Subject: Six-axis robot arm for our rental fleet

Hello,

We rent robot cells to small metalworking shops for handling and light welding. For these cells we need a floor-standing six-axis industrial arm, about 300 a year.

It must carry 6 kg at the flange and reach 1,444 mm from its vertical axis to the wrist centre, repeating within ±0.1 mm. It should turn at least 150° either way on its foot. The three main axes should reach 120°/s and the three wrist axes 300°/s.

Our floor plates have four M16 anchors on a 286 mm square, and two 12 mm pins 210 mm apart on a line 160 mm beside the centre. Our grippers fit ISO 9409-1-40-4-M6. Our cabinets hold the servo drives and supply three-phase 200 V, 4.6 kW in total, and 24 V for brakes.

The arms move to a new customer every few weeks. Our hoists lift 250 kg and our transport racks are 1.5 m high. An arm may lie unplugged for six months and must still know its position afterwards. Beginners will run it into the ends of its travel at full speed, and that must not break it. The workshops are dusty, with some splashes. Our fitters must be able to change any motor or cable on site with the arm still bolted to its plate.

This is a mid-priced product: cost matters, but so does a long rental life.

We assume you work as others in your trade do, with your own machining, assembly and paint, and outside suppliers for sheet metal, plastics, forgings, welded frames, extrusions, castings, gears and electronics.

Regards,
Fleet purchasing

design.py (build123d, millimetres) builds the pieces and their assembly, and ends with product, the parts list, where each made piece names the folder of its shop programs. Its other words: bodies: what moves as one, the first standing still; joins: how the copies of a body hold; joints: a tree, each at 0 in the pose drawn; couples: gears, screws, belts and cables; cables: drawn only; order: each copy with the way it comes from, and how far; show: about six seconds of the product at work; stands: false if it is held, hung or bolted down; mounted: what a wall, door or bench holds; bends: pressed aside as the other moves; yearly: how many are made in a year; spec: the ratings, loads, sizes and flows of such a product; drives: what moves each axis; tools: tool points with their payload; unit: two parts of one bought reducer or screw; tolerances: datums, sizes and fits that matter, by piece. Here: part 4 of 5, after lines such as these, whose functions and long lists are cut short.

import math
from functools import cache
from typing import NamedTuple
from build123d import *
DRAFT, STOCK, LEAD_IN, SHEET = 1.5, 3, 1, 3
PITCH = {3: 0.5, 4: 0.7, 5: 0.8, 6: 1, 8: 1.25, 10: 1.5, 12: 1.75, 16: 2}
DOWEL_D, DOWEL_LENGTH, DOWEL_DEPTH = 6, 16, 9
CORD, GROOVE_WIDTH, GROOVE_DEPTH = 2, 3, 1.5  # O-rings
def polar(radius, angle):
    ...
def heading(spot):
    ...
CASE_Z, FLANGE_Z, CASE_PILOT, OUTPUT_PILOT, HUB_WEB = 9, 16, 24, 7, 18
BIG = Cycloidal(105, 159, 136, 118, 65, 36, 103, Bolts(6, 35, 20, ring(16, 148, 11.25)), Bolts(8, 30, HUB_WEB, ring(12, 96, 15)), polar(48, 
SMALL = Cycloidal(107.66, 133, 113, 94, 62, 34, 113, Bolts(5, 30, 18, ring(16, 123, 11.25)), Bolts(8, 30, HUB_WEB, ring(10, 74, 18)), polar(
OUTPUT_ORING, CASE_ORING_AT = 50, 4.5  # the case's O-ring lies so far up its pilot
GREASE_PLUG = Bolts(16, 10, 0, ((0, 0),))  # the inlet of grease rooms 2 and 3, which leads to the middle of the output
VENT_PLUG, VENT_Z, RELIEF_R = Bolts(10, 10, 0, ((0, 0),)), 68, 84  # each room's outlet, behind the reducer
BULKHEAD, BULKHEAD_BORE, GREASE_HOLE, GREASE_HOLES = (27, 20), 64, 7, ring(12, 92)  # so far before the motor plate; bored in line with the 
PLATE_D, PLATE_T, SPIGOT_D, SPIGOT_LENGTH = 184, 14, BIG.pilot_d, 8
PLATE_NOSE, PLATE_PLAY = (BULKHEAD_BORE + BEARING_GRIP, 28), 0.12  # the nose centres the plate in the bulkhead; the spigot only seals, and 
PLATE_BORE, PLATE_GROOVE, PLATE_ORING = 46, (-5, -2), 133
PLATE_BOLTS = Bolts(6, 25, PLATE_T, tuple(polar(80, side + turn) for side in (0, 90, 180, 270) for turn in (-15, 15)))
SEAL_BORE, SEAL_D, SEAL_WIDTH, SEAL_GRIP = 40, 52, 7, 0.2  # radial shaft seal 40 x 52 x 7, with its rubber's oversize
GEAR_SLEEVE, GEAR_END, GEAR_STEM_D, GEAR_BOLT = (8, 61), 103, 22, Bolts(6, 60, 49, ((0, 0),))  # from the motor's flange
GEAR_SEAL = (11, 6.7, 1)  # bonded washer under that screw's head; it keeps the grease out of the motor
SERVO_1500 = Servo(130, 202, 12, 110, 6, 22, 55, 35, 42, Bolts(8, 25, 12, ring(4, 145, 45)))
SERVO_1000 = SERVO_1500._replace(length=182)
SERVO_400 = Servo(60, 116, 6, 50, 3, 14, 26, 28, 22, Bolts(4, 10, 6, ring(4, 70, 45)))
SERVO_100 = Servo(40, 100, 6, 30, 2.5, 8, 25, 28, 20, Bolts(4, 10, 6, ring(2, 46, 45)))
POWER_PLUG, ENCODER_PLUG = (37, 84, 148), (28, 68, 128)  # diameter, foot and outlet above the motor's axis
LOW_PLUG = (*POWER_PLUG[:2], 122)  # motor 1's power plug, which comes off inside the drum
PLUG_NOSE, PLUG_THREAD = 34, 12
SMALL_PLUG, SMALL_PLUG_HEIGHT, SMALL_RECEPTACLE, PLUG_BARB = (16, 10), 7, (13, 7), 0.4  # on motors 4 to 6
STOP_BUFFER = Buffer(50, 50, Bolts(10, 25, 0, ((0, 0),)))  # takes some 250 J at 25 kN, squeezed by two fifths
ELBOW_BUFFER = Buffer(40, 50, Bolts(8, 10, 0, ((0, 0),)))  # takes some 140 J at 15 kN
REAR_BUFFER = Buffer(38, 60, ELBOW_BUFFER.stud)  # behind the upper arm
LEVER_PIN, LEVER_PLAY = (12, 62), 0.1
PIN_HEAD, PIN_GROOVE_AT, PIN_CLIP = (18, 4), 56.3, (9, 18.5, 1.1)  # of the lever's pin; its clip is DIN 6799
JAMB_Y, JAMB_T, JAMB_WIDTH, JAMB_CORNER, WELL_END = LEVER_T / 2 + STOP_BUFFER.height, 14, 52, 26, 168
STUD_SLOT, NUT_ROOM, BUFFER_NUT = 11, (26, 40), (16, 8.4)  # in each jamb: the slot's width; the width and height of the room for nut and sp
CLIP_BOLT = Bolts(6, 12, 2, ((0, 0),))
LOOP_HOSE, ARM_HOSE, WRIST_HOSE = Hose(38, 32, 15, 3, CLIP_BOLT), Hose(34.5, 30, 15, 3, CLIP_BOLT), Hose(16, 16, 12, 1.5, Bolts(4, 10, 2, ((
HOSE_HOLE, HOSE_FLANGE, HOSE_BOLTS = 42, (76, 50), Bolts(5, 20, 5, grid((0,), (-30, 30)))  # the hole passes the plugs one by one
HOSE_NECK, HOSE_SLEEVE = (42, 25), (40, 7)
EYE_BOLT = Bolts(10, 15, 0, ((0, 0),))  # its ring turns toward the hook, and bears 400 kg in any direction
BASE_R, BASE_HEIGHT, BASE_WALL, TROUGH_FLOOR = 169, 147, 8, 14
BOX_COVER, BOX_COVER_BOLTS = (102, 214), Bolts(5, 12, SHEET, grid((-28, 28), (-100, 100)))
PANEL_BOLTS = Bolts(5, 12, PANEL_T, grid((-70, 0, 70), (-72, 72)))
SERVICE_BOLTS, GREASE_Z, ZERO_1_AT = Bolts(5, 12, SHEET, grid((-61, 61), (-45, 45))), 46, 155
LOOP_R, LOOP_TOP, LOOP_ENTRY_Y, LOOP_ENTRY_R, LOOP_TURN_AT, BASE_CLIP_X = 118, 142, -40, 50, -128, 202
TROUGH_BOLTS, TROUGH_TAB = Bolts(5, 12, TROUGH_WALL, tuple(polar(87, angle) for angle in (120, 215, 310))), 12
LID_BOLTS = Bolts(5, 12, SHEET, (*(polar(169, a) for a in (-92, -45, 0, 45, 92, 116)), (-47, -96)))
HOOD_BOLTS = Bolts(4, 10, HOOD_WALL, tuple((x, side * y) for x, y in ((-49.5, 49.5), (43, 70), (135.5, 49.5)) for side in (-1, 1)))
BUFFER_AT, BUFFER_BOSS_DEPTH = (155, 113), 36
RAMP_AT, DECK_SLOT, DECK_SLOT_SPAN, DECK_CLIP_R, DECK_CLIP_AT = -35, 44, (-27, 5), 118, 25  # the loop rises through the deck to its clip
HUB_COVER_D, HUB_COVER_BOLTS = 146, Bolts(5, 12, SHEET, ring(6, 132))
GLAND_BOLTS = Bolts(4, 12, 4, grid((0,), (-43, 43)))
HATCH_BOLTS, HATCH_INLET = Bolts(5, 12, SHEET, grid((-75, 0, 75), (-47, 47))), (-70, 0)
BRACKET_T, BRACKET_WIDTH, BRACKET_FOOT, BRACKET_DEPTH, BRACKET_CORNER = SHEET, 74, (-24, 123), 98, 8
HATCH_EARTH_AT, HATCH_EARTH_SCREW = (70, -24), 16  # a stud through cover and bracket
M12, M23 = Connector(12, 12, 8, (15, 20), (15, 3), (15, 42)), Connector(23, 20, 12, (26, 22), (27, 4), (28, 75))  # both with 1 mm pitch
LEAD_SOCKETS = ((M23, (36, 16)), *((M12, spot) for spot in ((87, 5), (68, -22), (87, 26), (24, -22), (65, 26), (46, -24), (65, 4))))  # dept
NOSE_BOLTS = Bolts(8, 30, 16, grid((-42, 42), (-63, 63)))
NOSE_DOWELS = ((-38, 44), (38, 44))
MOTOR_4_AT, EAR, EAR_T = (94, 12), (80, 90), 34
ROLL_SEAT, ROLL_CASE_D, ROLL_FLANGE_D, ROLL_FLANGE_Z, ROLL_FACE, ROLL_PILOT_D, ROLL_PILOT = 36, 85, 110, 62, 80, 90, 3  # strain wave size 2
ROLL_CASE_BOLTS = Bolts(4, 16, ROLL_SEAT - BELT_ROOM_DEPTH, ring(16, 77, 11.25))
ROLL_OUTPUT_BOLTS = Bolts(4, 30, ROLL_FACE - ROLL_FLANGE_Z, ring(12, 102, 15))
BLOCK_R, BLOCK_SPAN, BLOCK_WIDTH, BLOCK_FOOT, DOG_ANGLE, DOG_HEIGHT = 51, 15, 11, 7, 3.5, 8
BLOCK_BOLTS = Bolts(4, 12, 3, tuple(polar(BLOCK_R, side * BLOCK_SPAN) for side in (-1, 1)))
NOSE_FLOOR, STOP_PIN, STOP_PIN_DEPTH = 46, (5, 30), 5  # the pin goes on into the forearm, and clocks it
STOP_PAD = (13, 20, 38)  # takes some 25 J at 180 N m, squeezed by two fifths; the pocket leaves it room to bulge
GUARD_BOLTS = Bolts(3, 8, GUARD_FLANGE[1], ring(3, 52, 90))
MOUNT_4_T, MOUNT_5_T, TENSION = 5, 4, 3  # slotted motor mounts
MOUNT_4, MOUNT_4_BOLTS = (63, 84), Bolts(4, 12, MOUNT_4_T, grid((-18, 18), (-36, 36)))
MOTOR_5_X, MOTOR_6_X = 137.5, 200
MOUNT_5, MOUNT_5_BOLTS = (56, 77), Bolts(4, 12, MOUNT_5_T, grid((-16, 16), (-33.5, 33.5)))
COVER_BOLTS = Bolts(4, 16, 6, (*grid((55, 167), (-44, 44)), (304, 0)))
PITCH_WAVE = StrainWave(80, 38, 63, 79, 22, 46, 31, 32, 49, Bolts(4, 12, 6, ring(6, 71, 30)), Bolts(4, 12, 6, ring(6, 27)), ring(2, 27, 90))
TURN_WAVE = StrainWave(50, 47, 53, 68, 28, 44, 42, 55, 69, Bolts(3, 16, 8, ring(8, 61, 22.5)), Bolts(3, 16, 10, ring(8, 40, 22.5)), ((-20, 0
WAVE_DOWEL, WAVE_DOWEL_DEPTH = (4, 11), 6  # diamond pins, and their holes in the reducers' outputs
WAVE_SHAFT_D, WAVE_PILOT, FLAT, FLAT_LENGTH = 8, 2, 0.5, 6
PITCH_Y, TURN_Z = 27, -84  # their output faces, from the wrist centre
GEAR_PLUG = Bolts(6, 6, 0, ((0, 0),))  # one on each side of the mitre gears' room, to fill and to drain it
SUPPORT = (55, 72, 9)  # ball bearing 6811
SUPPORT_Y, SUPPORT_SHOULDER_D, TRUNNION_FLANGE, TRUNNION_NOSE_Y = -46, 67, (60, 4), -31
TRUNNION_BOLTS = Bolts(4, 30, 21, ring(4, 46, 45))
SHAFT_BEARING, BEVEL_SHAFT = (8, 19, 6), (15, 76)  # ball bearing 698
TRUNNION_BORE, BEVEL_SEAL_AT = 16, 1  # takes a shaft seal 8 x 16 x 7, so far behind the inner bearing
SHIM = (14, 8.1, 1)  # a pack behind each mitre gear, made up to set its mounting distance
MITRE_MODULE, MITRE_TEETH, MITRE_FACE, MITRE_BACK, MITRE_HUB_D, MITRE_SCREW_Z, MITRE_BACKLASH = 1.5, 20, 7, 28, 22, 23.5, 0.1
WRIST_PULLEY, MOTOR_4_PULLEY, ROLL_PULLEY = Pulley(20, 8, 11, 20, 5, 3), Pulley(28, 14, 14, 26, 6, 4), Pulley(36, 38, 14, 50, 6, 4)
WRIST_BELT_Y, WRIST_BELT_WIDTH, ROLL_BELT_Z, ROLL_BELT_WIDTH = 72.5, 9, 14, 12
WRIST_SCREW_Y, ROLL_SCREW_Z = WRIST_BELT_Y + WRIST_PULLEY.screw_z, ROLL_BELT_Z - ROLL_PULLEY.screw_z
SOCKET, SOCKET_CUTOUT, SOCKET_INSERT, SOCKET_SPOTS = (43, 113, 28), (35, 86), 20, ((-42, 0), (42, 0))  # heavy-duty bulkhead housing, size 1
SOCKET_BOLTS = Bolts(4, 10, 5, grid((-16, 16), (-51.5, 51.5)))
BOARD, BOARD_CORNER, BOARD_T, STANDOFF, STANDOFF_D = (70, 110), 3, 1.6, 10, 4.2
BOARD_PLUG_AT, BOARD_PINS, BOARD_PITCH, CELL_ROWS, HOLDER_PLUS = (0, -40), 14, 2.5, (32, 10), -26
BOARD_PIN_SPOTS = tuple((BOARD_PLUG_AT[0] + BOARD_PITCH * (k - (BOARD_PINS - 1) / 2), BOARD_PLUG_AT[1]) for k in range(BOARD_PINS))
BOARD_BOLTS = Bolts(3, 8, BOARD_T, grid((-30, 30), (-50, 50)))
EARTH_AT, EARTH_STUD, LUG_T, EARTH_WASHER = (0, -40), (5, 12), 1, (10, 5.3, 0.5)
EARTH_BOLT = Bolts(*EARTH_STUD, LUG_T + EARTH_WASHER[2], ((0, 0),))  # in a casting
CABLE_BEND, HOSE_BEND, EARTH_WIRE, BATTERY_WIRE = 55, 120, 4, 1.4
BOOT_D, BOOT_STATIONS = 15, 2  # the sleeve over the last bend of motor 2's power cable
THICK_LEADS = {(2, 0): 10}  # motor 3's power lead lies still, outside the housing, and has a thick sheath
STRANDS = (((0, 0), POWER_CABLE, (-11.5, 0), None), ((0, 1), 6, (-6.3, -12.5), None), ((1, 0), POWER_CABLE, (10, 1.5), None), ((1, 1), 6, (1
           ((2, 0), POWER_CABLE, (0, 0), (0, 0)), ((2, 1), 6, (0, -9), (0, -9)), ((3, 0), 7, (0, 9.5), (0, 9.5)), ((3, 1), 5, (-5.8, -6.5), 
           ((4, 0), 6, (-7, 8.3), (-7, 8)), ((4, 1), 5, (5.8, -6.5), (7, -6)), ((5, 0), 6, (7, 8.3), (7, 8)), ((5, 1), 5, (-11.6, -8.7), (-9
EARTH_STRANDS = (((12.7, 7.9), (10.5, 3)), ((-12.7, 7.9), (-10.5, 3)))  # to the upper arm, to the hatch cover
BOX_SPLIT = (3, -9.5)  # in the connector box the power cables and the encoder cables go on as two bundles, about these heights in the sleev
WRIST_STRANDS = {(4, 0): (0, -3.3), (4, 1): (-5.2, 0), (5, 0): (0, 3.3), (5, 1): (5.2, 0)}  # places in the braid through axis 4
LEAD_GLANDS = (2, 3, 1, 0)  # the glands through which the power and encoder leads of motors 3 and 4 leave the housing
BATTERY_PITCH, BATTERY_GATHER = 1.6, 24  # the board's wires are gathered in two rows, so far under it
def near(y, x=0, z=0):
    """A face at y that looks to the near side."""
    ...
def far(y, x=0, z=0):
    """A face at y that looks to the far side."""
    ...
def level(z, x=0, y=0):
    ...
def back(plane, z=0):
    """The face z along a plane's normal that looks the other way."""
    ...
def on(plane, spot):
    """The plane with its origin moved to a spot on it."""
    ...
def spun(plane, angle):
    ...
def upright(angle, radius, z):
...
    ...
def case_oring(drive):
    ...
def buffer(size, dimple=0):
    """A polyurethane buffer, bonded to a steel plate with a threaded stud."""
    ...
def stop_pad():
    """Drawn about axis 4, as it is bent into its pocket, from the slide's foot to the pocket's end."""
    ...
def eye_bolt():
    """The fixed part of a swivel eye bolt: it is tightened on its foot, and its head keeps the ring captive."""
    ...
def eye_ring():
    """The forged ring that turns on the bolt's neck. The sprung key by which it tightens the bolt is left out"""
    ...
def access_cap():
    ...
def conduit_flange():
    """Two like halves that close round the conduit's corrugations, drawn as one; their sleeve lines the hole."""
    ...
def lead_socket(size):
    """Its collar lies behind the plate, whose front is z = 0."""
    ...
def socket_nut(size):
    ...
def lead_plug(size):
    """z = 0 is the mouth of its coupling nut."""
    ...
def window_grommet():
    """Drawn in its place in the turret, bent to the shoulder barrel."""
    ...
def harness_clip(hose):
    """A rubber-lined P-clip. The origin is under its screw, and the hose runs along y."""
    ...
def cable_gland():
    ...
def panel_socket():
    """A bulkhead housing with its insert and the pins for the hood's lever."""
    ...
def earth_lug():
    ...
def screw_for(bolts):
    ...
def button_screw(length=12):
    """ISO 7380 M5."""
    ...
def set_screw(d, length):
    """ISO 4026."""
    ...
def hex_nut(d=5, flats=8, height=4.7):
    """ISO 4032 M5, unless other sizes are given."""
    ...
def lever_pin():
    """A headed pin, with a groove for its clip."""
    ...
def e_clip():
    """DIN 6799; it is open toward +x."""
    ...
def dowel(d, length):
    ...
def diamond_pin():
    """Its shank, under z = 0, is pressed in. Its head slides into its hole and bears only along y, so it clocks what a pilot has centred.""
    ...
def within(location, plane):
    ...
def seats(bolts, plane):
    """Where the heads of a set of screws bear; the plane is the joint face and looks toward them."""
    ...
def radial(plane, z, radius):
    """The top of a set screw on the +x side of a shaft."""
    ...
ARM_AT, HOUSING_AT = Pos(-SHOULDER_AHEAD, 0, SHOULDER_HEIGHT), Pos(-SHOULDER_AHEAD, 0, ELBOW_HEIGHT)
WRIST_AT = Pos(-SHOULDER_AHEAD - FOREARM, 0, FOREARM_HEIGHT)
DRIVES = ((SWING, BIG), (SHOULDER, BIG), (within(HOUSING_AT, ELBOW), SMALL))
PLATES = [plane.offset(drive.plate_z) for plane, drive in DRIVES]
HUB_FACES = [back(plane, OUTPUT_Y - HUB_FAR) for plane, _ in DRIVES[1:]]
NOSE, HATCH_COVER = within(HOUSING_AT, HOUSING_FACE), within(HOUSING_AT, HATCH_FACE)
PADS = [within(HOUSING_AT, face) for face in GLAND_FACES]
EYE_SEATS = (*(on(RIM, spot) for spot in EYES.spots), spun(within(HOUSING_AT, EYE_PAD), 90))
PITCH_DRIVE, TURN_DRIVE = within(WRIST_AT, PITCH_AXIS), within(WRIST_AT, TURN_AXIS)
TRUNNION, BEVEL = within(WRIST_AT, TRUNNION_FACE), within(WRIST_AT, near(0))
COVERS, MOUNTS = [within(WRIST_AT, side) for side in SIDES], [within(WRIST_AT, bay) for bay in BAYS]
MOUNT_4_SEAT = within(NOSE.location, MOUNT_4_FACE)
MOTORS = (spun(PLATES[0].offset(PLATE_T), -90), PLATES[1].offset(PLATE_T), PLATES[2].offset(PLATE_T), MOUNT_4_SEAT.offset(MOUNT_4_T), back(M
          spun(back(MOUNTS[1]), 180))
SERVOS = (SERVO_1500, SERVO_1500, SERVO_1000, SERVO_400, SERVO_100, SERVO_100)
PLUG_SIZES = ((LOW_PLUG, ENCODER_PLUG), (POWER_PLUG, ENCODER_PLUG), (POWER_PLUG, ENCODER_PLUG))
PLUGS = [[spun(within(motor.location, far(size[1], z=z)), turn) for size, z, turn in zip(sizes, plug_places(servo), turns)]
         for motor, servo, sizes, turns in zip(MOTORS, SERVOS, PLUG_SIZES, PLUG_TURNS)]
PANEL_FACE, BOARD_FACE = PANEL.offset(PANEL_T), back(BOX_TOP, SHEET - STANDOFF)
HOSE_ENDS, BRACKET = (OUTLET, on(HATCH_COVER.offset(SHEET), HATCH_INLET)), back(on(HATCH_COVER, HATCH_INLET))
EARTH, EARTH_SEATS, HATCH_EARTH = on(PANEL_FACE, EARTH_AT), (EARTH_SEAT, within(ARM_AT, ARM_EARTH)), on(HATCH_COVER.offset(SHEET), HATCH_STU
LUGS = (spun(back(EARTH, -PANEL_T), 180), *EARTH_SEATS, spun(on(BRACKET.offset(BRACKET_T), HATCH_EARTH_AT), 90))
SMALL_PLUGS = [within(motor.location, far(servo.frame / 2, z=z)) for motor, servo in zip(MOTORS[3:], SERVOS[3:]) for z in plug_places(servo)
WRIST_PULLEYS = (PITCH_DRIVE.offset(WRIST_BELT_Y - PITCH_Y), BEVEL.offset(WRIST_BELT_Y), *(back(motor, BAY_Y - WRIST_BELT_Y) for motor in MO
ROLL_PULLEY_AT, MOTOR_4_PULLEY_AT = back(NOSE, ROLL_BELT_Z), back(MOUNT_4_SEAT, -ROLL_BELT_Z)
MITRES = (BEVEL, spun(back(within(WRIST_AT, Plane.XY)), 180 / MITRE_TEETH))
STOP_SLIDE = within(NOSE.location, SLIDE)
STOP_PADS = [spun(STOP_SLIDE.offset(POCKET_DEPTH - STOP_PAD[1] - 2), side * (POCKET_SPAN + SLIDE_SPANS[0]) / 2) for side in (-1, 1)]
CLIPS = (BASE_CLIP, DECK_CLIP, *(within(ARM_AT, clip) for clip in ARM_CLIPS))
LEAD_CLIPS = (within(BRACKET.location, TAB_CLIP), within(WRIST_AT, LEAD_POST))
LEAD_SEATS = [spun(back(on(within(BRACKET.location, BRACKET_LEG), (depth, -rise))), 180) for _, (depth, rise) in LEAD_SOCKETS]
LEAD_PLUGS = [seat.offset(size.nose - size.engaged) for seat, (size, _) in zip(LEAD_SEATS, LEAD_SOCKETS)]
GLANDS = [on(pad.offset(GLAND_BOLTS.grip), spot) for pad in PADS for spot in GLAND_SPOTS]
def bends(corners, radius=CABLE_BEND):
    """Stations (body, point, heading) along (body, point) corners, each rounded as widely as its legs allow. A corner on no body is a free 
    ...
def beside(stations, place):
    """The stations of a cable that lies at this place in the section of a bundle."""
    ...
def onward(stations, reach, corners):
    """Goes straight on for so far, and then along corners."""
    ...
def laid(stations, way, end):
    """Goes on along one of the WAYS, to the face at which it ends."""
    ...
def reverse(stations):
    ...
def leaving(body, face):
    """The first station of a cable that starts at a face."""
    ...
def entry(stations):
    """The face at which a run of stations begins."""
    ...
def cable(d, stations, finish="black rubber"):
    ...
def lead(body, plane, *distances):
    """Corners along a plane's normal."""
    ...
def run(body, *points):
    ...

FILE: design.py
def plug_outlet(motor, encoder):
    """The face at which a cable enters a motor's plug or lead outlet."""
    if motor < 3:
        plug, (_, foot, outlet) = PLUGS[motor][encoder], PLUG_SIZES[motor][encoder]
        return Plane(plug.from_local_coords((PLUG_NOSE, 0, outlet - foot)), z_dir=plug.x_dir)
    plane, servo = MOTORS[motor], SERVOS[motor]
    foot = plane.from_local_coords((0, servo.frame / 2, plug_places(servo)[encoder]))
    if motor == 3:
        return Plane(foot + plane.y_dir * SMALL_PLUG_HEIGHT, z_dir=plane.y_dir)
    way = Vector(1 if motor == 4 else -1, 0, 0)
    return Plane(foot + way * SMALL_PLUG[0] / 2 + plane.y_dir * SMALL_PLUG_HEIGHT / 2, z_dir=way)


def clipped(body, clip, hose, sense):
    """The stations of a hose before and behind a clip."""
    return [(body, clip.from_local_coords((hose.reach, sense * y, hose.height)), clip.y_dir * sense) for y in (-hose.width / 2 - 2, hose.width / 2 + 2)]


def swing_loop():
    """From the base's clip to the deck's. The half turn travels half as far as axis 1."""
    def station(body, angle, z, sense, climb=0, radius=LOOP_R):
        forward, rise = polar(1, climb)
        return body, Vector(*polar(radius, angle), z), Vector(*polar(sense * forward, angle + 90), rise)

    low, start, end = TROUGH_FLOOR + LOOP_HOSE.height, clipped("base", CLIPS[0], LOOP_HOSE, 1), clipped("turret", CLIPS[1], LOOP_HOSE, -1)
    turn, begin = (LOOP_TOP - low) / 2, math.degrees(math.asin((LOOP_ENTRY_Y - LOOP_ENTRY_R) / (LOOP_R + LOOP_ENTRY_R)))
    stations = [*start, ("base", Vector(polar(LOOP_R + LOOP_ENTRY_R, begin)[0], LOOP_ENTRY_Y, low), start[0][2])]
    stations += [station("base", begin + (LOOP_TURN_AT - begin) * k / 5, low, -1) for k in range(5)]
    for climb in range(0, 181, 45):
        drop, ahead = polar(turn, climb)
        stations.append(station("base" if climb < 90 else "turret", LOOP_TURN_AT - math.degrees(ahead / LOOP_R), low + turn - drop, -1, climb))
    stations += [station("turret", LOOP_TURN_AT + (RAMP_AT - LOOP_TURN_AT) * k / 4, LOOP_TOP, 1) for k in range(1, 5)]
    foot, head = stations[-1][1], end[0][1]
    slope = math.degrees(math.asin((head - foot).normalized().Z))
    return [*stations, station("turret", (RAMP_AT + heading(tuple(head))) / 2, (foot.Z + head.Z) / 2, 1, 2 * slope, (LOOP_R + DECK_CLIP_R) / 2), *end]


def conduit():
    """From the turret to the arm's lower clip, and from there to the hatch. It passes each joint in a free loop and turns in its flanges; its cables bend and twist."""
    (lower, upper), (outlet, inlet) = (clipped("upper arm", clip, ARM_HOSE, -1) for clip in CLIPS[2:]), HOSE_ENDS
    shoulder = [*lead("turret", outlet, HOSE_NECK[1], 145), *run(None, (-289, 268, 274), (-250, 190, 540)), *run("upper arm", lower[0][1] - Vector(0, 0, 25), lower[0][1])]
    elbow = [*run("upper arm", upper[1][1], upper[1][1] + Vector(0, 0, 35)), *run(None, (-208, 180, 890), (-290, 215, 1100)), *lead("elbow", inlet, 130, HOSE_NECK[1])]
    return ([("turret", outlet.origin, outlet.z_dir), *bends(shoulder, HOSE_BEND)[:-1]],
            [*lower, upper[0], *bends(elbow, HOSE_BEND), ("elbow", BRACKET.origin, BRACKET.z_dir)])


def braid():
    """The wrist's leads between their clips: they hang slack in the elbow housing, pass the guard on axis 4, and share its twist over half a metre."""
    rear, front = clipped("elbow", LEAD_CLIPS[0], WRIST_HOSE, -1), clipped("forearm", LEAD_CLIPS[1], WRIST_HOSE, -1)
    corners = run("elbow", rear[1][1], rear[1][1] + rear[1][2] * 18, (-290, -8, 1142)) + lead("elbow", NOSE, -55, 0)
    corners += lead("forearm", NOSE, 110) + run("forearm", (-595, 0, 1168), front[0][1] - front[0][2] * 25, front[0][1])
    return [rear[0], *bends(corners, HOSE_BEND), front[1]]


def motor_lead(motor, encoder):
    """From its socket on the bracket to motor 3, 4, 5 or 6. It is long enough for the hatch cover to come off, and for a wrist motor to come out to its plugs."""
    k, outlet = 2 * motor + encoder - 4, plug_outlet(motor, encoder)
    start = leaving("elbow", back(LEAD_SEATS[k], -BRACKET_T - LEAD_SOCKETS[k][0].body[1]))
    if motor > 3:
        twisted = beside(braid(), WRIST_STRANDS[motor, encoder])
        return laid(laid(start, f"lead {motor} {encoder}", entry(twisted)) + twisted[1:], f"wrist {motor} {encoder}", outlet)
    through = bends(lead("elbow", GLANDS[LEAD_GLANDS[k]], -8, 25))
    return laid(laid(start, f"lead {motor} {encoder}", entry(through)) + through[1:], f"outside {motor} {encoder}", outlet)


def harness():
    """A power and brake cable and an encoder cable for each motor, from the base's sockets through every joint; the hoses round them; battery and earth leads."""
    def pin(socket, x, y):
        return back(on(PANEL_FACE, (SOCKET_SPOTS[socket][0] + x, y)), -SOCKET_INSERT)

    def barrel(lug):
        return Plane(lug.from_local_coords((0, 19, 2.6)), z_dir=lug.y_dir)

    def from_panel(socket, place):
        """Through the bight in the box, which lets the panel come off, and through the loop."""
        return reverse(beside(bights[socket], (-place[0], place[1] - BOX_SPLIT[socket]))) + beside(loop, place)[1:]

    def to_the_arm(socket, in_loop, in_trunk):
        """The strands close up once the cables of motors 1 and 2 have left them."""
        return from_panel(socket, in_loop) + [beside(up_the_arm, in_loop)[len(loop)], *beside(up_the_arm, in_trunk)[len(loop) + 2:]]

    loop, (shoulder, elbow) = swing_loop(), conduit()
    bights = [laid(reverse(beside(loop, (0, BOX_SPLIT[n]))[:1]), f"box {n}", pin(n, 0, z)) for n, z in enumerate((18, -18))]
    up_the_arm = laid(loop, "trunk", entry(shoulder)) + shoulder[1:] + elbow
    cables, leads = [], []
    for (motor, encoder), d, in_loop, in_trunk in STRANDS:
        if motor < 2:
            stations = laid(from_panel(encoder, in_loop), f"turret {motor} {encoder}", plug_outlet(motor, encoder))
        else:
            k = 2 * motor + encoder - 4
            stations = laid(to_the_arm(encoder, in_loop, in_trunk), f"hatch {motor} {encoder}", LEAD_PLUGS[k].offset(LEAD_SOCKETS[k][0].plug[1]))
            leads.append(cable(THICK_LEADS.get((motor, encoder), d), motor_lead(motor, encoder)))
        cables.append(cable(d, stations))
        if (motor, encoder) == (1, 0):
            boot = cable(BOOT_D, stations[-BOOT_STATIONS:])
    gathered = laid(leaving("base", on(BOARD_FACE.offset(BATTERY_GATHER), BOARD_PLUG_AT)), "battery", pin(1, 0, 28))  # its loop lets box cover or panel be laid aside
    battery = [cable(BATTERY_WIRE, leaving("base", on(BOARD_FACE.offset(BOARD_T), spot))
                     + beside(gathered, (BATTERY_PITCH * (k // 2 - (BOARD_PINS - 2) / 4), BATTERY_PITCH * (k % 2 - 0.5)))) for k, spot in enumerate(BOARD_PIN_SPOTS)]
    arm, hatch = (to_the_arm(0, *places) for places in EARTH_STRANDS)
    earths = (laid(leaving("base", barrel(LUGS[0])), "panel earth", pin(0, 6, -20)), laid(leaving("base", barrel(LUGS[1])), "base earth", pin(0, -8, 39)),
              onward(arm[:-len(elbow) - 1], 15, lead("upper arm", barrel(LUGS[2]), 18, 0)), laid(hatch, "hatch earth", barrel(LUGS[3])))
    hoses = [cable(LOOP_HOSE.d, loop, "zinc steel"), cable(ARM_HOSE.d, shoulder + elbow[:-1] + [("elbow", HOSE_ENDS[1].origin, BRACKET.z_dir)], "black plastic"),
             cable(WRIST_HOSE.d, braid(), "black plastic"), boot]
    return cables + leads + battery + [cable(EARTH_WIRE, stations, "green plastic") for stations in earths] + hoses


if __name__ == "__main__":
    def placed(shape, *planes):
        return [(plane.location if isinstance(plane, Plane) else plane) * shape for plane in planes]

    def screws(*sets):
        return [seat * screw_for(bolts) for bolts, plane in sets for seat in seats(bolts, plane)]

    swing, shoulder, elbow = (plane for plane, _ in DRIVES)
    roll_seats = [seat * Pos(0, 0, BLOCK_BOLTS.grip * (k in (2, 3))) for k, seat in enumerate(seats(ROLL_OUTPUT_BOLTS, spun(back(NOSE, ROLL_FACE), 180)))]
    shaft_rings, support_rings = bearing_rings(*SHAFT_BEARING), floating_rings(*SUPPORT)
    shaft_bearings = (BEVEL.offset(-TRUNNION_NOSE_Y), TRUNNION.offset(TRUNNION_BOLTS.grip - SHAFT_BEARING[2]))
    cover_sets = ((LID_BOLTS, RIM), (BOX_COVER_BOLTS, BOX_TOP), (PANEL_BOLTS, PANEL), *((HUB_COVER_BOLTS, face) for face in HUB_FACES), (HATCH_BOLTS, HATCH_COVER),
                  (TROUGH_BOLTS, level(TROUGH_FLOOR)), (SERVICE_BOLTS, SERVICE))
    socket_sets, clip_sets = [(SOCKET_BOLTS, on(PANEL_FACE, spot)) for spot in SOCKET_SPOTS], [(WRIST_HOSE.bolt, clip) for clip in LEAD_CLIPS]
    mount_sets = ((MOUNT_4_BOLTS, MOUNT_4_SEAT), *((MOUNT_5_BOLTS, mount) for mount in MOUNTS))
    pitch_sets = ((PITCH_WAVE.case, PITCH_DRIVE.offset(PITCH_WAVE.flange_z)), (PITCH_WAVE.output, back(PITCH_DRIVE)))
    dowel_faces = (*(back(on(plane, drive.dowel)) for plane, drive in DRIVES), *(on(NOSE, spot) for spot in NOSE_DOWELS))
    wave_dowels = [on(plane, (x, y)).location * Rot(0, 0, math.degrees(math.atan2(y, x)))
                   for plane, wave in ((PITCH_DRIVE, PITCH_WAVE), (TURN_DRIVE, TURN_WAVE)) for x, y in wave.dowels]
    pulley_4_screws = [radial(at, size.screw_z, size.bore / 2 - FLAT + 6) for at, size in ((MOTOR_4_PULLEY_AT, MOTOR_4_PULLEY), (ROLL_PULLEY_AT, ROLL_PULLEY))]
    belt_4 = spun(NOSE.offset(ROLL_BELT_Z), heading(MOTOR_4_AT))

    assembly = Compound(children=[
        make_base(),  # Base-1
        make_turret(),  # Turret-1
        ARM_AT * make_upper_arm(),  # Upper arm-1
        HOUSING_AT * make_elbow_housing(),  # Elbow housing-1
        NOSE.location * make_axis_4_housing(),  # Axis 4 housing-1
        WRIST_AT * make_forearm(),  # Forearm-1
        WRIST_AT * make_wrist_body(),  # Wrist body-1
        TURN_DRIVE.location * make_tool_flange(),  # Tool flange-1
        *placed(make_wrist_cover(), *COVERS),  # Wrist cover
        RIM.location * make_turret_lid(),  # Turret lid-1
        RIM.offset(SHEET).location * make_motor_hood(),  # Motor hood-1
        BOX_TOP.location * make_box_cover(),  # Box cover-1
        PANEL.location * make_connector_panel(),  # Connector panel-1
        *placed(make_hub_cover(), *HUB_FACES),  # Hub cover
        HATCH_COVER.location * make_hatch_cover(),  # Hatch cover-1
        SERVICE.location * make_service_cover(),  # Service cover-1
        *placed(make_gland_plate(), *PADS),  # Gland plate
        *placed(make_motor_plate(), *PLATES),  # Motor plate
        MOUNT_4_SEAT.location * make_motor_4_mount(),  # Motor 4 mount-1
        *placed(make_wrist_motor_mount(), *(motor.offset(-MOUNT_5_T) for motor in MOTORS[4:])),  # Wrist motor mount
        NOSE.offset(ROLL_FACE + ROLL_PILOT).location * make_cable_guard(),  # Cable guard-1
        TRUNNION.location * make_trunnion(),  # Trunnion-1
        BEVEL.location * make_bevel_shaft(),  # Bevel shaft-1
        *placed(make_pulley_spacer(), PITCH_DRIVE.offset(PITCH_WAVE.shoulder_z), TRUNNION.offset(TRUNNION_BOLTS.grip)),  # Pulley spacer
        LEVER.location * make_stop_lever(),  # Stop lever-1
        within(NOSE.location, MOVING_BLOCK).location * make_stop_block(),  # Stop block-1
        STOP_SLIDE.location * make_stop_slide(),  # Stop slide-1
        make_cable_trough(),  # Cable trough-1
        BRACKET.location * make_socket_bracket(),  # Socket bracket-1
        BOARD_FACE.location * make_battery_board(),  # Battery board-1
        *placed(cycloidal_case(BIG), swing, shoulder),  # Main reducer case
        *placed(cycloidal_output(BIG), swing, shoulder),  # Main reducer output
        *placed(input_gear(), *MOTORS[:2]),  # Main reducer input gear
        elbow.location * cycloidal_case(SMALL),  # Elbow reducer case-1
        elbow.location * cycloidal_output(SMALL),  # Elbow reducer output-1
        MOTORS[2].location * input_gear(),  # Elbow reducer input gear-1
        NOSE.location * roll_case(),  # Reducer 4 case-1
        NOSE.location * roll_output(),  # Reducer 4 flexspline-1
        NOSE.location * roll_generator(),  # Reducer 4 wave generator-1
        PITCH_DRIVE.location * wave_case(PITCH_WAVE),  # Reducer 5 case-1
        PITCH_DRIVE.location * wave_output(PITCH_WAVE),  # Reducer 5 flexspline-1
        PITCH_DRIVE.location * wave_generator(PITCH_WAVE, WRIST_SCREW_Y - PITCH_Y),  # Reducer 5 wave generator-1
        TURN_DRIVE.location * wave_case(TURN_WAVE),  # Reducer 6 case-1
        TURN_DRIVE.location * wave_output(TURN_WAVE),  # Reducer 6 flexspline-1
        spun(TURN_DRIVE, -180 / MITRE_TEETH).location * wave_generator(TURN_WAVE, -TURN_Z - MITRE_SCREW_Z),  # Reducer 6 wave generator-1
        *placed(servo_stator(SERVO_1500), *MOTORS[:2]),  # Main motor stator
        *placed(servo_rotor(SERVO_1500), *MOTORS[:2]),  # Main motor rotor
        *placed(servo_brake(SERVO_1500), *MOTORS[:2]),  # Main motor brake
        *placed(servo_encoder(SERVO_1500), *MOTORS[:2]),  # Main motor encoder
        MOTORS[2].location * servo_stator(SERVO_1000),  # Elbow motor stator-1
        MOTORS[2].location * servo_rotor(SERVO_1000),  # Elbow motor rotor-1
        MOTORS[2].location * servo_brake(SERVO_1000),  # Elbow motor brake-1
        MOTORS[2].location * servo_encoder(SERVO_1000),  # Elbow motor encoder-1
        MOTORS[3].location * servo_stator(SERVO_400),  # Forearm motor stator-1
        MOTORS[3].location * servo_rotor(SERVO_400),  # Forearm motor rotor-1
        MOTORS[3].location * servo_brake(SERVO_400),  # Forearm motor brake-1
        MOTORS[3].location * servo_encoder(SERVO_400),  # Forearm motor encoder-1
        *placed(servo_stator(SERVO_100), *MOTORS[4:]),  # Wrist motor stator
        *placed(servo_rotor(SERVO_100), *MOTORS[4:]),  # Wrist motor rotor
        *placed(servo_brake(SERVO_100), *MOTORS[4:]),  # Wrist motor brake
        *placed(servo_encoder(SERVO_100), *MOTORS[4:]),  # Wrist motor encoder
        PLUGS[0][0].location * angled_plug(LOW_PLUG),  # Low power plug-1

        *placed(angled_plug(POWER_PLUG), *(pair[0] for pair in PLUGS[1:])),  # Power plug
        *placed(angled_plug(ENCODER_PLUG), *(pair[1] for pair in PLUGS)),  # Encoder plug
        *placed(small_plug(), *SMALL_PLUGS),  # Motor plug
        *placed(key(), *MOTORS[:3]),  # Key
        *placed(mitre_gear(), *MITRES),  # Mitre gear
        *placed(sleeve(*SHIM), *(gear.offset(MITRE_BACK) for gear in MITRES)),  # Shim pack
        *placed(pulley(WRIST_PULLEY), *WRIST_PULLEYS),  # Wrist pulley
        MOTOR_4_PULLEY_AT.location * pulley(MOTOR_4_PULLEY),  # Motor 4 pulley-1
        ROLL_PULLEY_AT.location * pulley(ROLL_PULLEY),  # Axis 4 pulley-1
        belt_4.location * belt(ROLL_PULLEY, MOTOR_4_PULLEY, math.hypot(*MOTOR_4_AT), ROLL_BELT_WIDTH),  # Belt 4-1
        WRIST_AT * far(WRIST_BELT_Y).location * belt(WRIST_PULLEY, WRIST_PULLEY, MOTOR_5_X, WRIST_BELT_WIDTH),  # Belt 5-1
        WRIST_AT * near(-WRIST_BELT_Y).location * belt(WRIST_PULLEY, WRIST_PULLEY, MOTOR_6_X, WRIST_BELT_WIDTH),  # Belt 6-1
        *placed(shaft_rings[0], *shaft_bearings),  # Shaft bearing inner ring
        *placed(shaft_rings[1], *shaft_bearings),  # Shaft bearing outer ring
        BEVEL.offset(-SUPPORT_Y).location * support_rings[0],  # Support bearing inner ring-1
        BEVEL.offset(-SUPPORT_Y).location * support_rings[1],  # Support bearing outer ring-1
        *placed(shaft_seal(SEAL_BORE, SEAL_D), *(plate.offset(-PLATE_NOSE[1]) for plate in PLATES)),  # Shaft seal
        shaft_bearings[0].offset(SHAFT_BEARING[2] + BEVEL_SEAL_AT).location * shaft_seal(WAVE_SHAFT_D, TRUNNION_BORE),  # Bevel shaft seal-1
        *placed(oring(PLATE_ORING), *(plate.offset(sum(PLATE_GROOVE) / 2) for plate in PLATES)),  # Plate O-ring
        *placed(case_oring(BIG), swing, shoulder),  # Main case O-ring
        elbow.location * case_oring(SMALL),  # Elbow case O-ring-1
        *placed(sleeve(*GEAR_SEAL), *(back(motor, -GEAR_END) for motor in MOTORS[:3])),  # Gear screw seal
        *placed(oring(OUTPUT_ORING), *(plane.offset(CORD / 2 - GROOVE_DEPTH) for plane, _ in DRIVES)),  # Output O-ring
        *placed(set_screw(GREASE_PLUG.d, GREASE_PLUG.length), *(back(plane, -HUB_WEB) for plane, _ in DRIVES[1:])),  # Grease plug
        GREASE_INLET.location * set_screw(VENT_PLUG.d, VENT_PLUG.length),  # Inlet plug-1
        *placed(set_screw(VENT_PLUG.d, VENT_PLUG.length), *VENTS, within(HOUSING_AT, ELBOW_VENT)),  # Vent plug
        WRIST_AT * GEAR_PORTS[0].location * set_screw(GEAR_PLUG.d, GEAR_PLUG.length),  # Drain plug-1
        WRIST_AT * GEAR_PORTS[1].location * set_screw(GEAR_PLUG.d, GEAR_PLUG.length),  # Fill plug-1
        *placed(access_cap(), *(face.offset(SHEET) for face in HUB_FACES)),  # Access cap
        *placed(dowel(DOWEL_D, DOWEL_LENGTH), *(face.offset(-DOWEL_DEPTH) for face in dowel_faces)),  # Dowel
        *placed(diamond_pin(), *wave_dowels),  # Wrist dowel
        on(NOSE, (0, BLOCK_R)).offset(ROLL_FLANGE_Z - STOP_PIN_DEPTH).location * dowel(*STOP_PIN),  # Stop pin-1
        *placed(stop_pad(), *STOP_PADS),  # Stop pad
        PIVOT.location * lever_pin(),  # Lever pin-1
        spun(back(PIVOT, -PIN_GROOVE_AT), 180).location * e_clip(),  # Pin clip-1
        *placed(buffer(STOP_BUFFER), *JAMB_SEATS, FRONT_STOP),  # Stop buffer
        *placed(hex_nut(STOP_BUFFER.stud.d, *BUFFER_NUT), *(back(seat, -JAMB_T) for seat in JAMB_SEATS)),  # Buffer nut
        *placed(buffer(ELBOW_BUFFER), *(within(HOUSING_AT, seat) for seat in ELBOW_STOPS)),  # Elbow buffer
        on(RIM, BUFFER_AT).location * buffer(REAR_BUFFER, dimple=8),  # Rear buffer-1
        *placed(eye_bolt(), *EYE_SEATS),  # Eye bolt
        *placed(eye_ring(), *EYE_SEATS),  # Eye ring
        window_grommet(),  # Window grommet-1
        *placed(harness_clip(LOOP_HOSE), *CLIPS[:2]),  # Loop clip
        *placed(harness_clip(ARM_HOSE), *CLIPS[2:]),  # Harness clip
        *placed(harness_clip(WRIST_HOSE), *LEAD_CLIPS),  # Lead clip
        *screws(*((CLIP_BOLT, clip) for clip in CLIPS)),  # Clip screw
        *placed(conduit_flange(), *HOSE_ENDS),  # Conduit flange
        *screws(*((HOSE_BOLTS, face) for face in HOSE_ENDS)),  # Conduit screw
        *placed(hex_nut(), *(on(BRACKET.offset(BRACKET_T), spot) for spot in HOSE_BOLTS.spots)),  # Conduit nut
        LEAD_SEATS[0].location * lead_socket(M23),  # Elbow power socket-1
        LEAD_SEATS[0].location * socket_nut(M23),  # Elbow socket nut-1
        LEAD_PLUGS[0].location * lead_plug(M23),  # Elbow power plug-1
        *placed(lead_socket(M12), *LEAD_SEATS[1:]),  # Lead socket
        *placed(socket_nut(M12), *LEAD_SEATS[1:]),  # Socket nut
        *placed(lead_plug(M12), *LEAD_PLUGS[1:]),  # Lead plug
        *placed(cable_gland(), *GLANDS),  # Cable gland
        on(PANEL_FACE, SOCKET_SPOTS[0]).location * panel_socket(),  # Power socket-1
        on(PANEL_FACE, SOCKET_SPOTS[1]).location * panel_socket(),  # Signal socket-1
        *placed(sleeve(STANDOFF_D, BOARD_BOLTS.d, STANDOFF), *(on(back(BOX_TOP, SHEET), spot) for spot in BOARD_BOLTS.spots)),  # Standoff
        *placed(button_screw(), EARTH, *(seat.offset(EARTH_BOLT.grip) for seat in EARTH_SEATS)),  # Earth screw
        HATCH_EARTH.location * button_screw(HATCH_EARTH_SCREW),  # Hatch earth screw-1
        *placed(earth_lug(), *LUGS),  # Earth lug
        *placed(sleeve(*EARTH_WASHER), *(lug.offset(LUG_T) for lug in LUGS)),  # Earth washer
        *placed(hex_nut(), *(lug.offset(EARTH_BOLT.grip) for lug in (LUGS[0], LUGS[3]))),  # Earth nut
        *screws(*((BIG.case, back(plane, BIG.seat_z)) for plane in (swing, shoulder))),  # Main case screw
        *screws((SMALL.case, back(elbow, SMALL.seat_z))),  # Elbow case screw
        *screws(*((drive.output, back(plane)) for plane, drive in DRIVES), (NOSE_BOLTS, NOSE)),  # Link screw
        *screws(*((PLATE_BOLTS, plate) for plate in PLATES)),  # Plate screw
        *screws(*((SERVO_1500.bolts, motor) for motor in MOTORS[:3])),  # Motor screw
        *screws(*((GEAR_BOLT, back(motor, -SERVO_1500.shaft)) for motor in MOTORS[:3])),  # Gear screw
        *screws(*((servo.bolts, motor) for servo, motor in zip(SERVOS[3:], MOTORS[3:])), *socket_sets, *clip_sets, (HOOD_BOLTS, RIM.offset(SHEET))),  # Screw M4x10
        *screws(*mount_sets, *((GLAND_BOLTS, pad) for pad in PADS), *pitch_sets),  # Screw M4x12
        *screws((ROLL_CASE_BOLTS, back(NOSE, ROLL_SEAT)), *((COVER_BOLTS, side) for side in COVERS)),  # Screw M4x16
        *placed(screw_for(ROLL_OUTPUT_BOLTS), *roll_seats, *seats(TRUNNION_BOLTS, TRUNNION)),  # Screw M4x30
        *screws((TURN_WAVE.case, back(TURN_DRIVE, TURN_WAVE.flange_z + TURN_WAVE.case.grip)), (TURN_WAVE.output, back(TURN_DRIVE))),  # Screw M3x16
        *screws((GUARD_BOLTS, NOSE.offset(ROLL_FACE + ROLL_PILOT)), (BOARD_BOLTS, BOARD_FACE)),  # Screw M3x8
        *placed(button_screw(), *(seat for bolts, plane in cover_sets for seat in seats(bolts, plane))),  # Cover screw
        *placed(set_screw(3, 6), *(radial(wheel, WRIST_PULLEY.screw_z, WAVE_SHAFT_D / 2 - FLAT + 6) for wheel in WRIST_PULLEYS)),  # Set screw M3
        *placed(set_screw(4, 6), *(radial(gear, MITRE_SCREW_Z, WAVE_SHAFT_D / 2 - FLAT + 6) for gear in MITRES), *pulley_4_screws),  # Set screw M4
    ])


# ================================================================ the product
def nos(name, first=1, last=None):
    """Copies of a piece by their numbers."""
    return [f"{name}-{n}" for n in range(first, (last or first) + 1)]


def made(name, material, finish):
    return {name: {"folder": name.lower().replace(" ", "_"), "material": material, "finish": finish}}


def bought(name, what, finish=None, **more):
    return {name: {"bought": what, **({"finish": finish} if finish else {}), **more}}


def threads(bolts, plane, male=False, depth=None):
    return [{"male": male, "d": bolts.d, "pitch": PITCH[bolts.d], "from": list(on(plane, spot).origin),
             "to": list(on(plane, spot).offset(-(depth or bolts.thread_depth)).origin)} for spot in bolts.spots]


def fine_thread(d, pitch, plane, length, male):
    return [{"male": male, "d": d, "pitch": pitch, "from": list(plane.origin), "to": list(plane.offset(length).origin)}]


def plug_thread(size, plane, male):
    return fine_thread(size[0] - 6, 1.5, plane, PLUG_THREAD, male)


def set_screw_thread(d, z, hub_d, bore_d):
    return fine_thread(d, PITCH[d], upright(0, bore_d / 2, z), (hub_d - bore_d) / 2, False)


def stock_pulley(name, size, belt_width):
    return bought(name, f"timing pulley HTD 5M, {size.teeth} teeth, for a {belt_width} mm belt, with rims, bore {size.bore} H7, set screw M{size.screw}",
                  "anodised aluminium", material="aluminium 6061-T6", threads=set_screw_thread(size.screw, size.screw_z, size.hub_d, size.bore))


def stud_buffer(name, size, grams):
    return bought(name, f"polyurethane stop buffer {size.d} x {size.height}, 90 Shore A, with M{size.stud.d} stud", "#b5851c rubber", material="TPU", grams=grams,
                  threads=threads(size.stud, Plane.XY, True, size.stud.length))


def lead_connector(names, size, what, grams):
    (socket, nut, plug), d = names, size.thread
    return {**bought(socket, f"M{d} panel socket for rear mounting, {what}", "nickel", grams=grams[0], threads=fine_thread(d, 1, Plane.XY, size.nose, True)),
            **bought(nut, f"lock nut M{d} x 1", "nickel", material="brass C360", threads=fine_thread(d, 1, Plane.XY, size.nut[1], False)),
            **bought(plug, f"M{d} plug, {what}", "black plastic", grams=grams[1], threads=fine_thread(d, 1, Plane.XY, size.engaged, False))}


def servo_unit(name, servo, what, grams):
    large, (power, encoder) = servo.frame > 100, plug_places(servo)
    lists = (plug_thread(POWER_PLUG, far(POWER_PLUG[1], z=power), True), threads(GEAR_BOLT, back(Plane.XY, -servo.shaft)), [],
             plug_thread(ENCODER_PLUG, far(ENCODER_PLUG[1], z=encoder), True))
    parts = zip(("stator", "rotor", "brake", "encoder"), ("black paint", "steel", "black paint", "black paint"), grams, lists)
    return {f"{name} {part}": {"bought": what, "finish": finish, "grams": mass, **({"threads": found} if large and found else {})} for part, finish, mass, found in parts}


def reducer_unit(name, what, *parts):
    return {f"{name} {part}": {"bought": what, "finish": "steel", "material": "steel", "grams": grams, **({"threads": found} if found else {})}
            for part, grams, found in parts}


def motor(name, n=1):
    return [f"{name} {part}-{n}" for part in ("stator", "brake", "encoder")]


def put(copies, way=None, travel=60, **more):
    return {"put": [copies] if isinstance(copies, str) else copies, **({"from": [round(v, 4) for v in way], "travel": travel} if way else {}), **more}


def group(name, *steps):
    return {"group": name, "steps": list(steps)}


def hinge(name, on_body, moves, plane, limits=None, **more):
    return {"name": name, "type": "hinge", "on": on_body, "moves": moves, "at": list(plane.origin), "axis": list(plane.z_dir), **({"range": limits} if limits else {}),
            **more}


UP, DOWN, NEAR, FAR, AHEAD, BEHIND = (0, 0, 1), (0, 0, -1), (0, -1, 0), (0, 1, 0), (-1, 0, 0), (1, 0, 0)
ORANGE = "#ee5a1c paint"
SWIVEL_EYE = f"swivel lifting eye bolt M{EYE_BOLT.d} x {EYE_BOLT.length}, forged, EN 1677-1 grade 8, working load 400 kg in any direction"
MOTOR_NAMES = (("Main motor", 1), ("Main motor", 2), ("Elbow motor", 1), ("Forearm motor", 1), ("Wrist motor", 1), ("Wrist motor", 2))
ROTORS = [f"{name} rotor-{n}" for name, n in MOTOR_NAMES]
INPUT_GEARS = (*nos("Main reducer input gear", 1, 2), "Elbow reducer input gear-1")
POWER_PLUGS = ("Low power plug-1", *nos("Power plug", 1, 2))
BRACKET_SOCKETS, SOCKET_NUTS, BRACKET_PLUGS = ([f"{large}-1", *nos(small, 1, 7)] for large, small in (("Elbow power socket", "Lead socket"),
                                                                                                   ("Elbow socket nut", "Socket nut"), ("Elbow power plug", "Lead plug")))


def drive_fittings(k):
    """What rides with the housing of motor 1, 2 or 3."""
    n = k + 1
    return [*motor(*MOTOR_NAMES[k]), POWER_PLUGS[k], *(f"{name}-{n}" for name in ("Motor plate", "Shaft seal", "Plate O-ring", "Encoder plug", "Vent plug")),
            *nos("Plate screw", 8 * k + 1, 8 * n), *nos("Motor screw", 4 * k + 1, 4 * n)]


def fit_motor(k, way):
    """The motor plate with its seals, the motor with its input gear, and then the harness's plugs."""
    n, plane = k + 1, MOTORS[k]
    behind = list(-plane.z_dir)
    return [group(f"plate {n}", put(f"Motor plate-{n}"), put(f"Shaft seal-{n}", behind, 20), put(f"Plate O-ring-{n}", in_place="opened")),
            put(f"@plate {n}", way, 260), put(nos("Plate screw", 8 * k + 1, 8 * n), way, 260),
            group(f"motor {n}", put([*motor(*MOTOR_NAMES[k]), ROTORS[k]]), put(f"Key-{n}", list(plane.x_dir), 20), put(INPUT_GEARS[k], behind),
                  put(f"Gear screw seal-{n}", behind, 10), put(f"Gear screw-{n}", behind, 70)),
            put(f"@motor {n}", way, 260), put(nos("Motor screw", 4 * k + 1, 4 * n), way, 260), put([POWER_PLUGS[k], f"Encoder plug-{n}"], list(plane.y_dir), 14)]


def ringed_reducer(name, n, oring):
    return group(f"{name.lower()} {n}", put([f"{name} case-{n}", f"{name} output-{n}"]), put(f"{oring}-{n}", in_place="opened"))


def small_motor(k, mount, screws, wheel, set_screw):
    plane = MOTORS[k]
    return group(f"motor {k + 1}", put([*motor(*MOTOR_NAMES[k]), ROTORS[k]]), put(mount, list(-plane.z_dir), 40), put(screws, list(plane.z_dir), 130),
                 put(wheel, list(-plane.z_dir), 30), put(set_screw, list(plane.x_dir), 25), put(nos("Motor plug", 2 * k - 5, 2 * k - 4), list(plane.y_dir), 10))


def round_fit(plane, z, d, size="H7", position=0.05):
    """By a point on its axis."""
    return {"at": list(plane.offset(z).origin), "d": d, "size": size, "position": position, "ra": 1.6}


def output_fit(plane, drive):
    return round_fit(plane, OUTPUT_PILOT / 2, drive.output_d, "H8", 0.08)


def case_fits(plane, drive):
    """The reducer's pilot and the bulkhead's bore are cut in one set-up, and set the input gear's mesh."""
    return [round_fit(plane, drive.seat_z + CASE_PILOT / 2, drive.pilot_d, position=0.08), round_fit(plane, drive.plate_z - sum(BULKHEAD) / 2, BULKHEAD_BORE, "H6"),
            round_fit(plane, drive.plate_z - SPIGOT_LENGTH / 2, SPIGOT_D, "H8", 0.08)]


def toleranced(face, spot, *fits):
    """Datum A is the face on which the piece seats, B its first fit."""
    return {"general": "ISO 2768-mK", "datums": [list(face.from_local_coords(spot)), fits[0]["at"]], "features": list(fits)}


def covered(cover, screws, way):
    return [put(cover, way, 40), put(screws, way, 30)]


product = {
    "name": "Six-axis industrial robot arm, 6 kg, 1,444 mm",
    "yearly": 300,
    "pieces": {
        **made("Base", "cast iron", ORANGE), **made("Turret", "ductile iron", ORANGE), **made("Upper arm", "ductile iron", ORANGE),
        # The foundry brings the A356 castings to T6 before they are milled
        **{name: entry for piece in ("Elbow housing", "Axis 4 housing", "Forearm", "Wrist body", "Wrist cover")
           for name, entry in made(piece, "aluminium A356", ORANGE).items()},
        **{name: entry for piece in ("Turret lid", "Box cover", "Hub cover", "Hatch cover", "Service cover")
           for name, entry in made(piece, "steel DC01", ORANGE).items()},
        **{name: entry for piece in ("Motor 4 mount", "Wrist motor mount") for name, entry in made(piece, "mild steel S235", "blackened steel").items()},
        **made("Cable guard", "aluminium 6061-T6", "anodised aluminium"), **made("Cable trough", "HDPE", "grey plastic"),
        **made("Motor hood", "HDPE", "black plastic"),
        **made("Stop lever", "structural steel S355", "zinc steel"), **made("Stop block", "alloy steel 42CrMo4", "blackened steel"),
        **made("Stop slide", "alloy steel 42CrMo4", "blackened steel"), **made("Socket bracket", "steel DC01", "zinc steel"),
        **made("Motor plate", "aluminium 6061-T6", "black paint"), **made("Gland plate", "mild steel S235", "black paint"),
        **made("Connector panel", "mild steel S235", ORANGE), **made("Trunnion", "aluminium 7075-T6", "aluminium"),
        **made("Tool flange", "steel C45", ORANGE), **made("Bevel shaft", "steel C45", "blackened steel"),
        **made("Pulley spacer", "free-cutting steel 11SMnPb30", "blackened steel"),
        **made("Battery board", "FR4", "green"),
        **reducer_unit("Main reducer", "two-stage cycloidal reducer RV-42N, 105:1, 412 N m, with angular contact main bearings",
                       ("case", 2300, None), ("output", 4000, threads(BIG.output, back(Plane.XY))), ("input gear", 480, None)),
        **reducer_unit("Elbow reducer", "two-stage cycloidal reducer RV-25N, 107.66:1, 245 N m, with angular contact main bearings",
                       ("case", 1500, None), ("output", 2300, threads(SMALL.output, back(Plane.XY))), ("input gear", 480, None)),
        **reducer_unit("Reducer 4", "hollow strain wave reducer size 25, 50:1, with crossed roller bearing",
                       ("case", 560, threads(ROLL_CASE_BOLTS, back(Plane.XY, ROLL_SEAT))),
                       ("flexspline", 560, threads(GUARD_BOLTS, level(ROLL_FACE + ROLL_PILOT))), ("wave generator", 320, None)),
        **reducer_unit("Reducer 5", "strain wave reducer size 17, 80:1, with crossed roller bearing and input shaft",
                       ("case", 450, None), ("flexspline", 130, threads(PITCH_WAVE.output, back(Plane.XY))), ("wave generator", 80, None)),
        **reducer_unit("Reducer 6", "strain wave reducer size 14, 50:1, with crossed roller bearing and input shaft",
                       ("case", 300, None), ("flexspline", 140, threads(TURN_WAVE.output, back(Plane.XY))), ("wave generator", 70, None)),
        **servo_unit("Main motor", SERVO_1500, "AC servo motor 130 mm, 200 V 1.5 kW, 7.2 N m, up to 3000 rpm, "
                     "with 24 V brake 10 N m, thermal protector and 17-bit absolute encoder", (4900, 2300, 1300, 400)),
        **servo_unit("Elbow motor", SERVO_1000, "AC servo motor 130 mm, 200 V 1 kW, 3.2 N m, up to 3500 rpm, "
                     "with 24 V brake 10 N m, thermal protector and 17-bit absolute encoder", (3800, 1800, 1300, 400)),
        **servo_unit("Forearm motor", SERVO_400, "AC servo motor 60 mm, 200 V 400 W, 1.27 N m, up to 6000 rpm, "
                     "with 24 V brake 1.3 N m, thermal protector and 17-bit absolute encoder", (850, 330, 380, 90)),
        **servo_unit("Wrist motor", SERVO_100, "AC servo motor 40 mm, 200 V 100 W, 0.32 N m, up to 6000 rpm, "
                     "with 24 V brake 0.32 N m, thermal protector and 17-bit absolute encoder", (330, 120, 160, 50)),
        **bought("Power plug", "angled round plug MS3108 size 20, 7 pins of size 12, 500 V, 23 A, 41 A peak", "black paint", grams=140,
                 threads=plug_thread(POWER_PLUG, Plane.XY, False)),
        **bought("Low power plug", "angled round plug size 20 with low backshell, 7 pins of size 12, 500 V, 23 A, 41 A peak", "black paint", grams=120,
                 threads=plug_thread(LOW_PLUG, Plane.XY, False)),
        **bought("Encoder plug", "angled round plug MS3108 size 16, 10 pins", "black paint", grams=90, threads=plug_thread(ENCODER_PLUG, Plane.XY, False)),
        **bought("Motor plug", "latching plug of a small servo, keyed: 6 pins 250 V 8 A for power and brake, 9 pins for the encoder", "black plastic", material="PA6"),
        **lead_connector(("Elbow power socket", "Elbow socket nut", "Elbow power plug"), M23, "5 pins and earth, 630 V 30 A", (60, 130)),
        **lead_connector(("Lead socket", "Socket nut", "Lead plug"), M12, "keyed for its lead: 6 pins 630 V 8 A for power and brake, 12 pins for an encoder", (12, 15)),
        **bought("Power socket", "heavy-duty panel socket size 16B, 40 pins and earth, 500 V 16 A, keyed", "grey paint", grams=260),
        **bought("Signal socket", "heavy-duty panel socket size 16B, 72 pins, 50 V, keyed", "grey paint", grams=240),
        **bought("Key", "parallel key DIN 6885 A 6 x 6 x 36", "steel", material="steel"),
        **bought("Mitre gear", "mitre gear module 1.5, 20 teeth, hardened steel, bore 8", "blackened steel", material="steel",
                 threads=set_screw_thread(4, MITRE_SCREW_Z, MITRE_HUB_D, WAVE_SHAFT_D)),
        **bought("Shim pack", "shim rings DIN 988 8 x 14, 0.1 to 1 mm, chosen at assembly", "steel", material="steel"),
        **stock_pulley("Wrist pulley", WRIST_PULLEY, WRIST_BELT_WIDTH), **stock_pulley("Motor 4 pulley", MOTOR_4_PULLEY, ROLL_BELT_WIDTH),
        **stock_pulley("Axis 4 pulley", ROLL_PULLEY, ROLL_BELT_WIDTH),
        **{name: entry for piece, size in (("Belt 4", "350-5M-12"), ("Belt 5", "375-5M-9"), ("Belt 6", "500-5M-9"))
           for name, entry in bought(piece, f"toothed belt HTD {size}, 5 mm pitch", "black rubber", material="rubber CR").items()},
        **bought("Shaft bearing inner ring", "BEARING 698"), **bought("Shaft bearing outer ring", "BEARING 698"),
        **bought("Support bearing inner ring", "ball bearing 6811-2RS, 55 x 72 x 9", "steel", grams=30),
        **bought("Support bearing outer ring", "ball bearing 6811-2RS, 55 x 72 x 9", "steel", grams=53),
        **bought("Shaft seal", "radial shaft seal 40 x 52 x 7", "brown rubber", material="rubber FKM"),
        **bought("Bevel shaft seal", "radial shaft seal 8 x 16 x 7", "brown rubber", material="rubber FKM"),
        **bought("Plate O-ring", f"ORING {PLATE_ORING}x{CORD}", material="rubber NBR"), **bought("Output O-ring", f"ORING {OUTPUT_ORING}x{CORD}", material="rubber NBR"),
        **{name: entry for piece, drive in (("Main case O-ring", BIG), ("Elbow case O-ring", SMALL))
           for name, entry in bought(piece, f"ORING {drive.pilot_d - 2 * GROOVE_DEPTH:g}x{CORD}", material="rubber NBR").items()},
        **bought("Gear screw seal", "bonded seal washer M6, 6.7 x 11 x 1", "zinc steel", material="steel"),
        **stud_buffer("Stop buffer", STOP_BUFFER, 160), **stud_buffer("Elbow buffer", ELBOW_BUFFER, 100), **stud_buffer("Rear buffer", REAR_BUFFER, 100),
        **bought("Stop pad", f"polyurethane bar {STOP_PAD[0]} x {STOP_PAD[1]}, {STOP_PAD[2]} long, 90 Shore A", "#b5851c rubber", material="TPU"),
        **bought("Eye bolt", SWIVEL_EYE, "zinc steel", material="steel", grams=30, threads=threads(EYE_BOLT, Plane.XY, True, EYE_BOLT.length)),
        **bought("Eye ring", SWIVEL_EYE, "zinc steel", material="steel", grams=70),
        **bought("Access cap", "push-in cap for a 24 mm hole", "black rubber", material="rubber NBR"),
        **bought("Conduit flange", "divisible flange for corrugated conduit NW 29", "black plastic", material="PA6"),
        **bought("Window grommet", "slit oval push-in cable grommet for a 46 x 70 hole", "black rubber", material="rubber NBR"),
        **{name: entry for piece, hose, grams in (("Loop clip", LOOP_HOSE, 32), ("Harness clip", ARM_HOSE, 30), ("Lead clip", WRIST_HOSE, 8))
           for name, entry in bought(piece, f"rubber-lined P-clip DIN 3016, {hose.d:.0f} x {hose.width}", "zinc steel", grams=grams).items()},
        **bought("Cable gland", "GLAND M16", "nickel"), **bought("Standoff", f"STANDOFF M3x{STANDOFF}"),
        **bought("Earth screw", "ISO7380 M5x12"), **bought("Earth lug", "crimp ring terminal M5, 2.5 mm2", "tin", material="copper"),
        **bought("Earth washer", "DIN137 M5"), **bought("Earth nut", "ISO4032 M5"), **bought("Conduit nut", "ISO4032 M5"),
        **bought("Hatch earth screw", f"ISO7380 M5x{HATCH_EARTH_SCREW}"), **bought("Buffer nut", "ISO4032 M10"), **bought("Inlet plug", "ISO4026 M10x10"),

        **bought("Grease plug", "ISO4026 M16x10"), **bought("Vent plug", "ISO4026 M10x10"), **bought("Drain plug", "ISO4026 M6x6"),
        **bought("Fill plug", "ISO4026 M6x6"), **bought("Set screw M3", "ISO4026 M3x6"), **bought("Set screw M4", "ISO4026 M4x6"),
        **bought("Dowel", f"ISO2338 {DOWEL_D}x{DOWEL_LENGTH}"),
        **bought("Wrist dowel", f"hardened diamond locating pin {WAVE_DOWEL[0]} x {WAVE_DOWEL[1]}, shank m6, head f7", "steel", material="steel"),
        **bought("Stop pin", f"hardened dowel pin ISO 8734 {STOP_PIN[0]} x {STOP_PIN[1]}", "steel", material="steel"),
        **bought("Lever pin", f"hardened clevis pin {LEVER_PIN[0]} x {LEVER_PIN[1]}, with head and groove", "zinc steel", material="steel"),
        **bought("Pin clip", f"DIN6799 {PIN_CLIP[0]}"),
        **{name: {"bought": f"ISO4762 {size}", "finish": "blackened steel"} for name, size in (
            ("Main case screw", "M6x35"), ("Elbow case screw", "M5x30"), ("Link screw", "M8x30"), ("Plate screw", "M6x25"), ("Motor screw", "M8x25"),
            ("Gear screw", "M6x60"), ("Conduit screw", "M5x20"), ("Clip screw", "M6x12"),
            *((f"Screw {size}", size) for size in ("M4x10", "M4x12", "M4x16", "M4x30", "M3x16", "M3x8")))},
        **bought("Cover screw", "ISO7380 M5x12", "blackened steel"),
    },
    "bodies": {
        "base": ["Base-1"],
        "stop lever": ["Stop lever-1"],
        "stop slide": ["Stop slide-1"],
        **{f"eye {n}": [f"Eye ring-{n}"] for n in (1, 2, 3)},
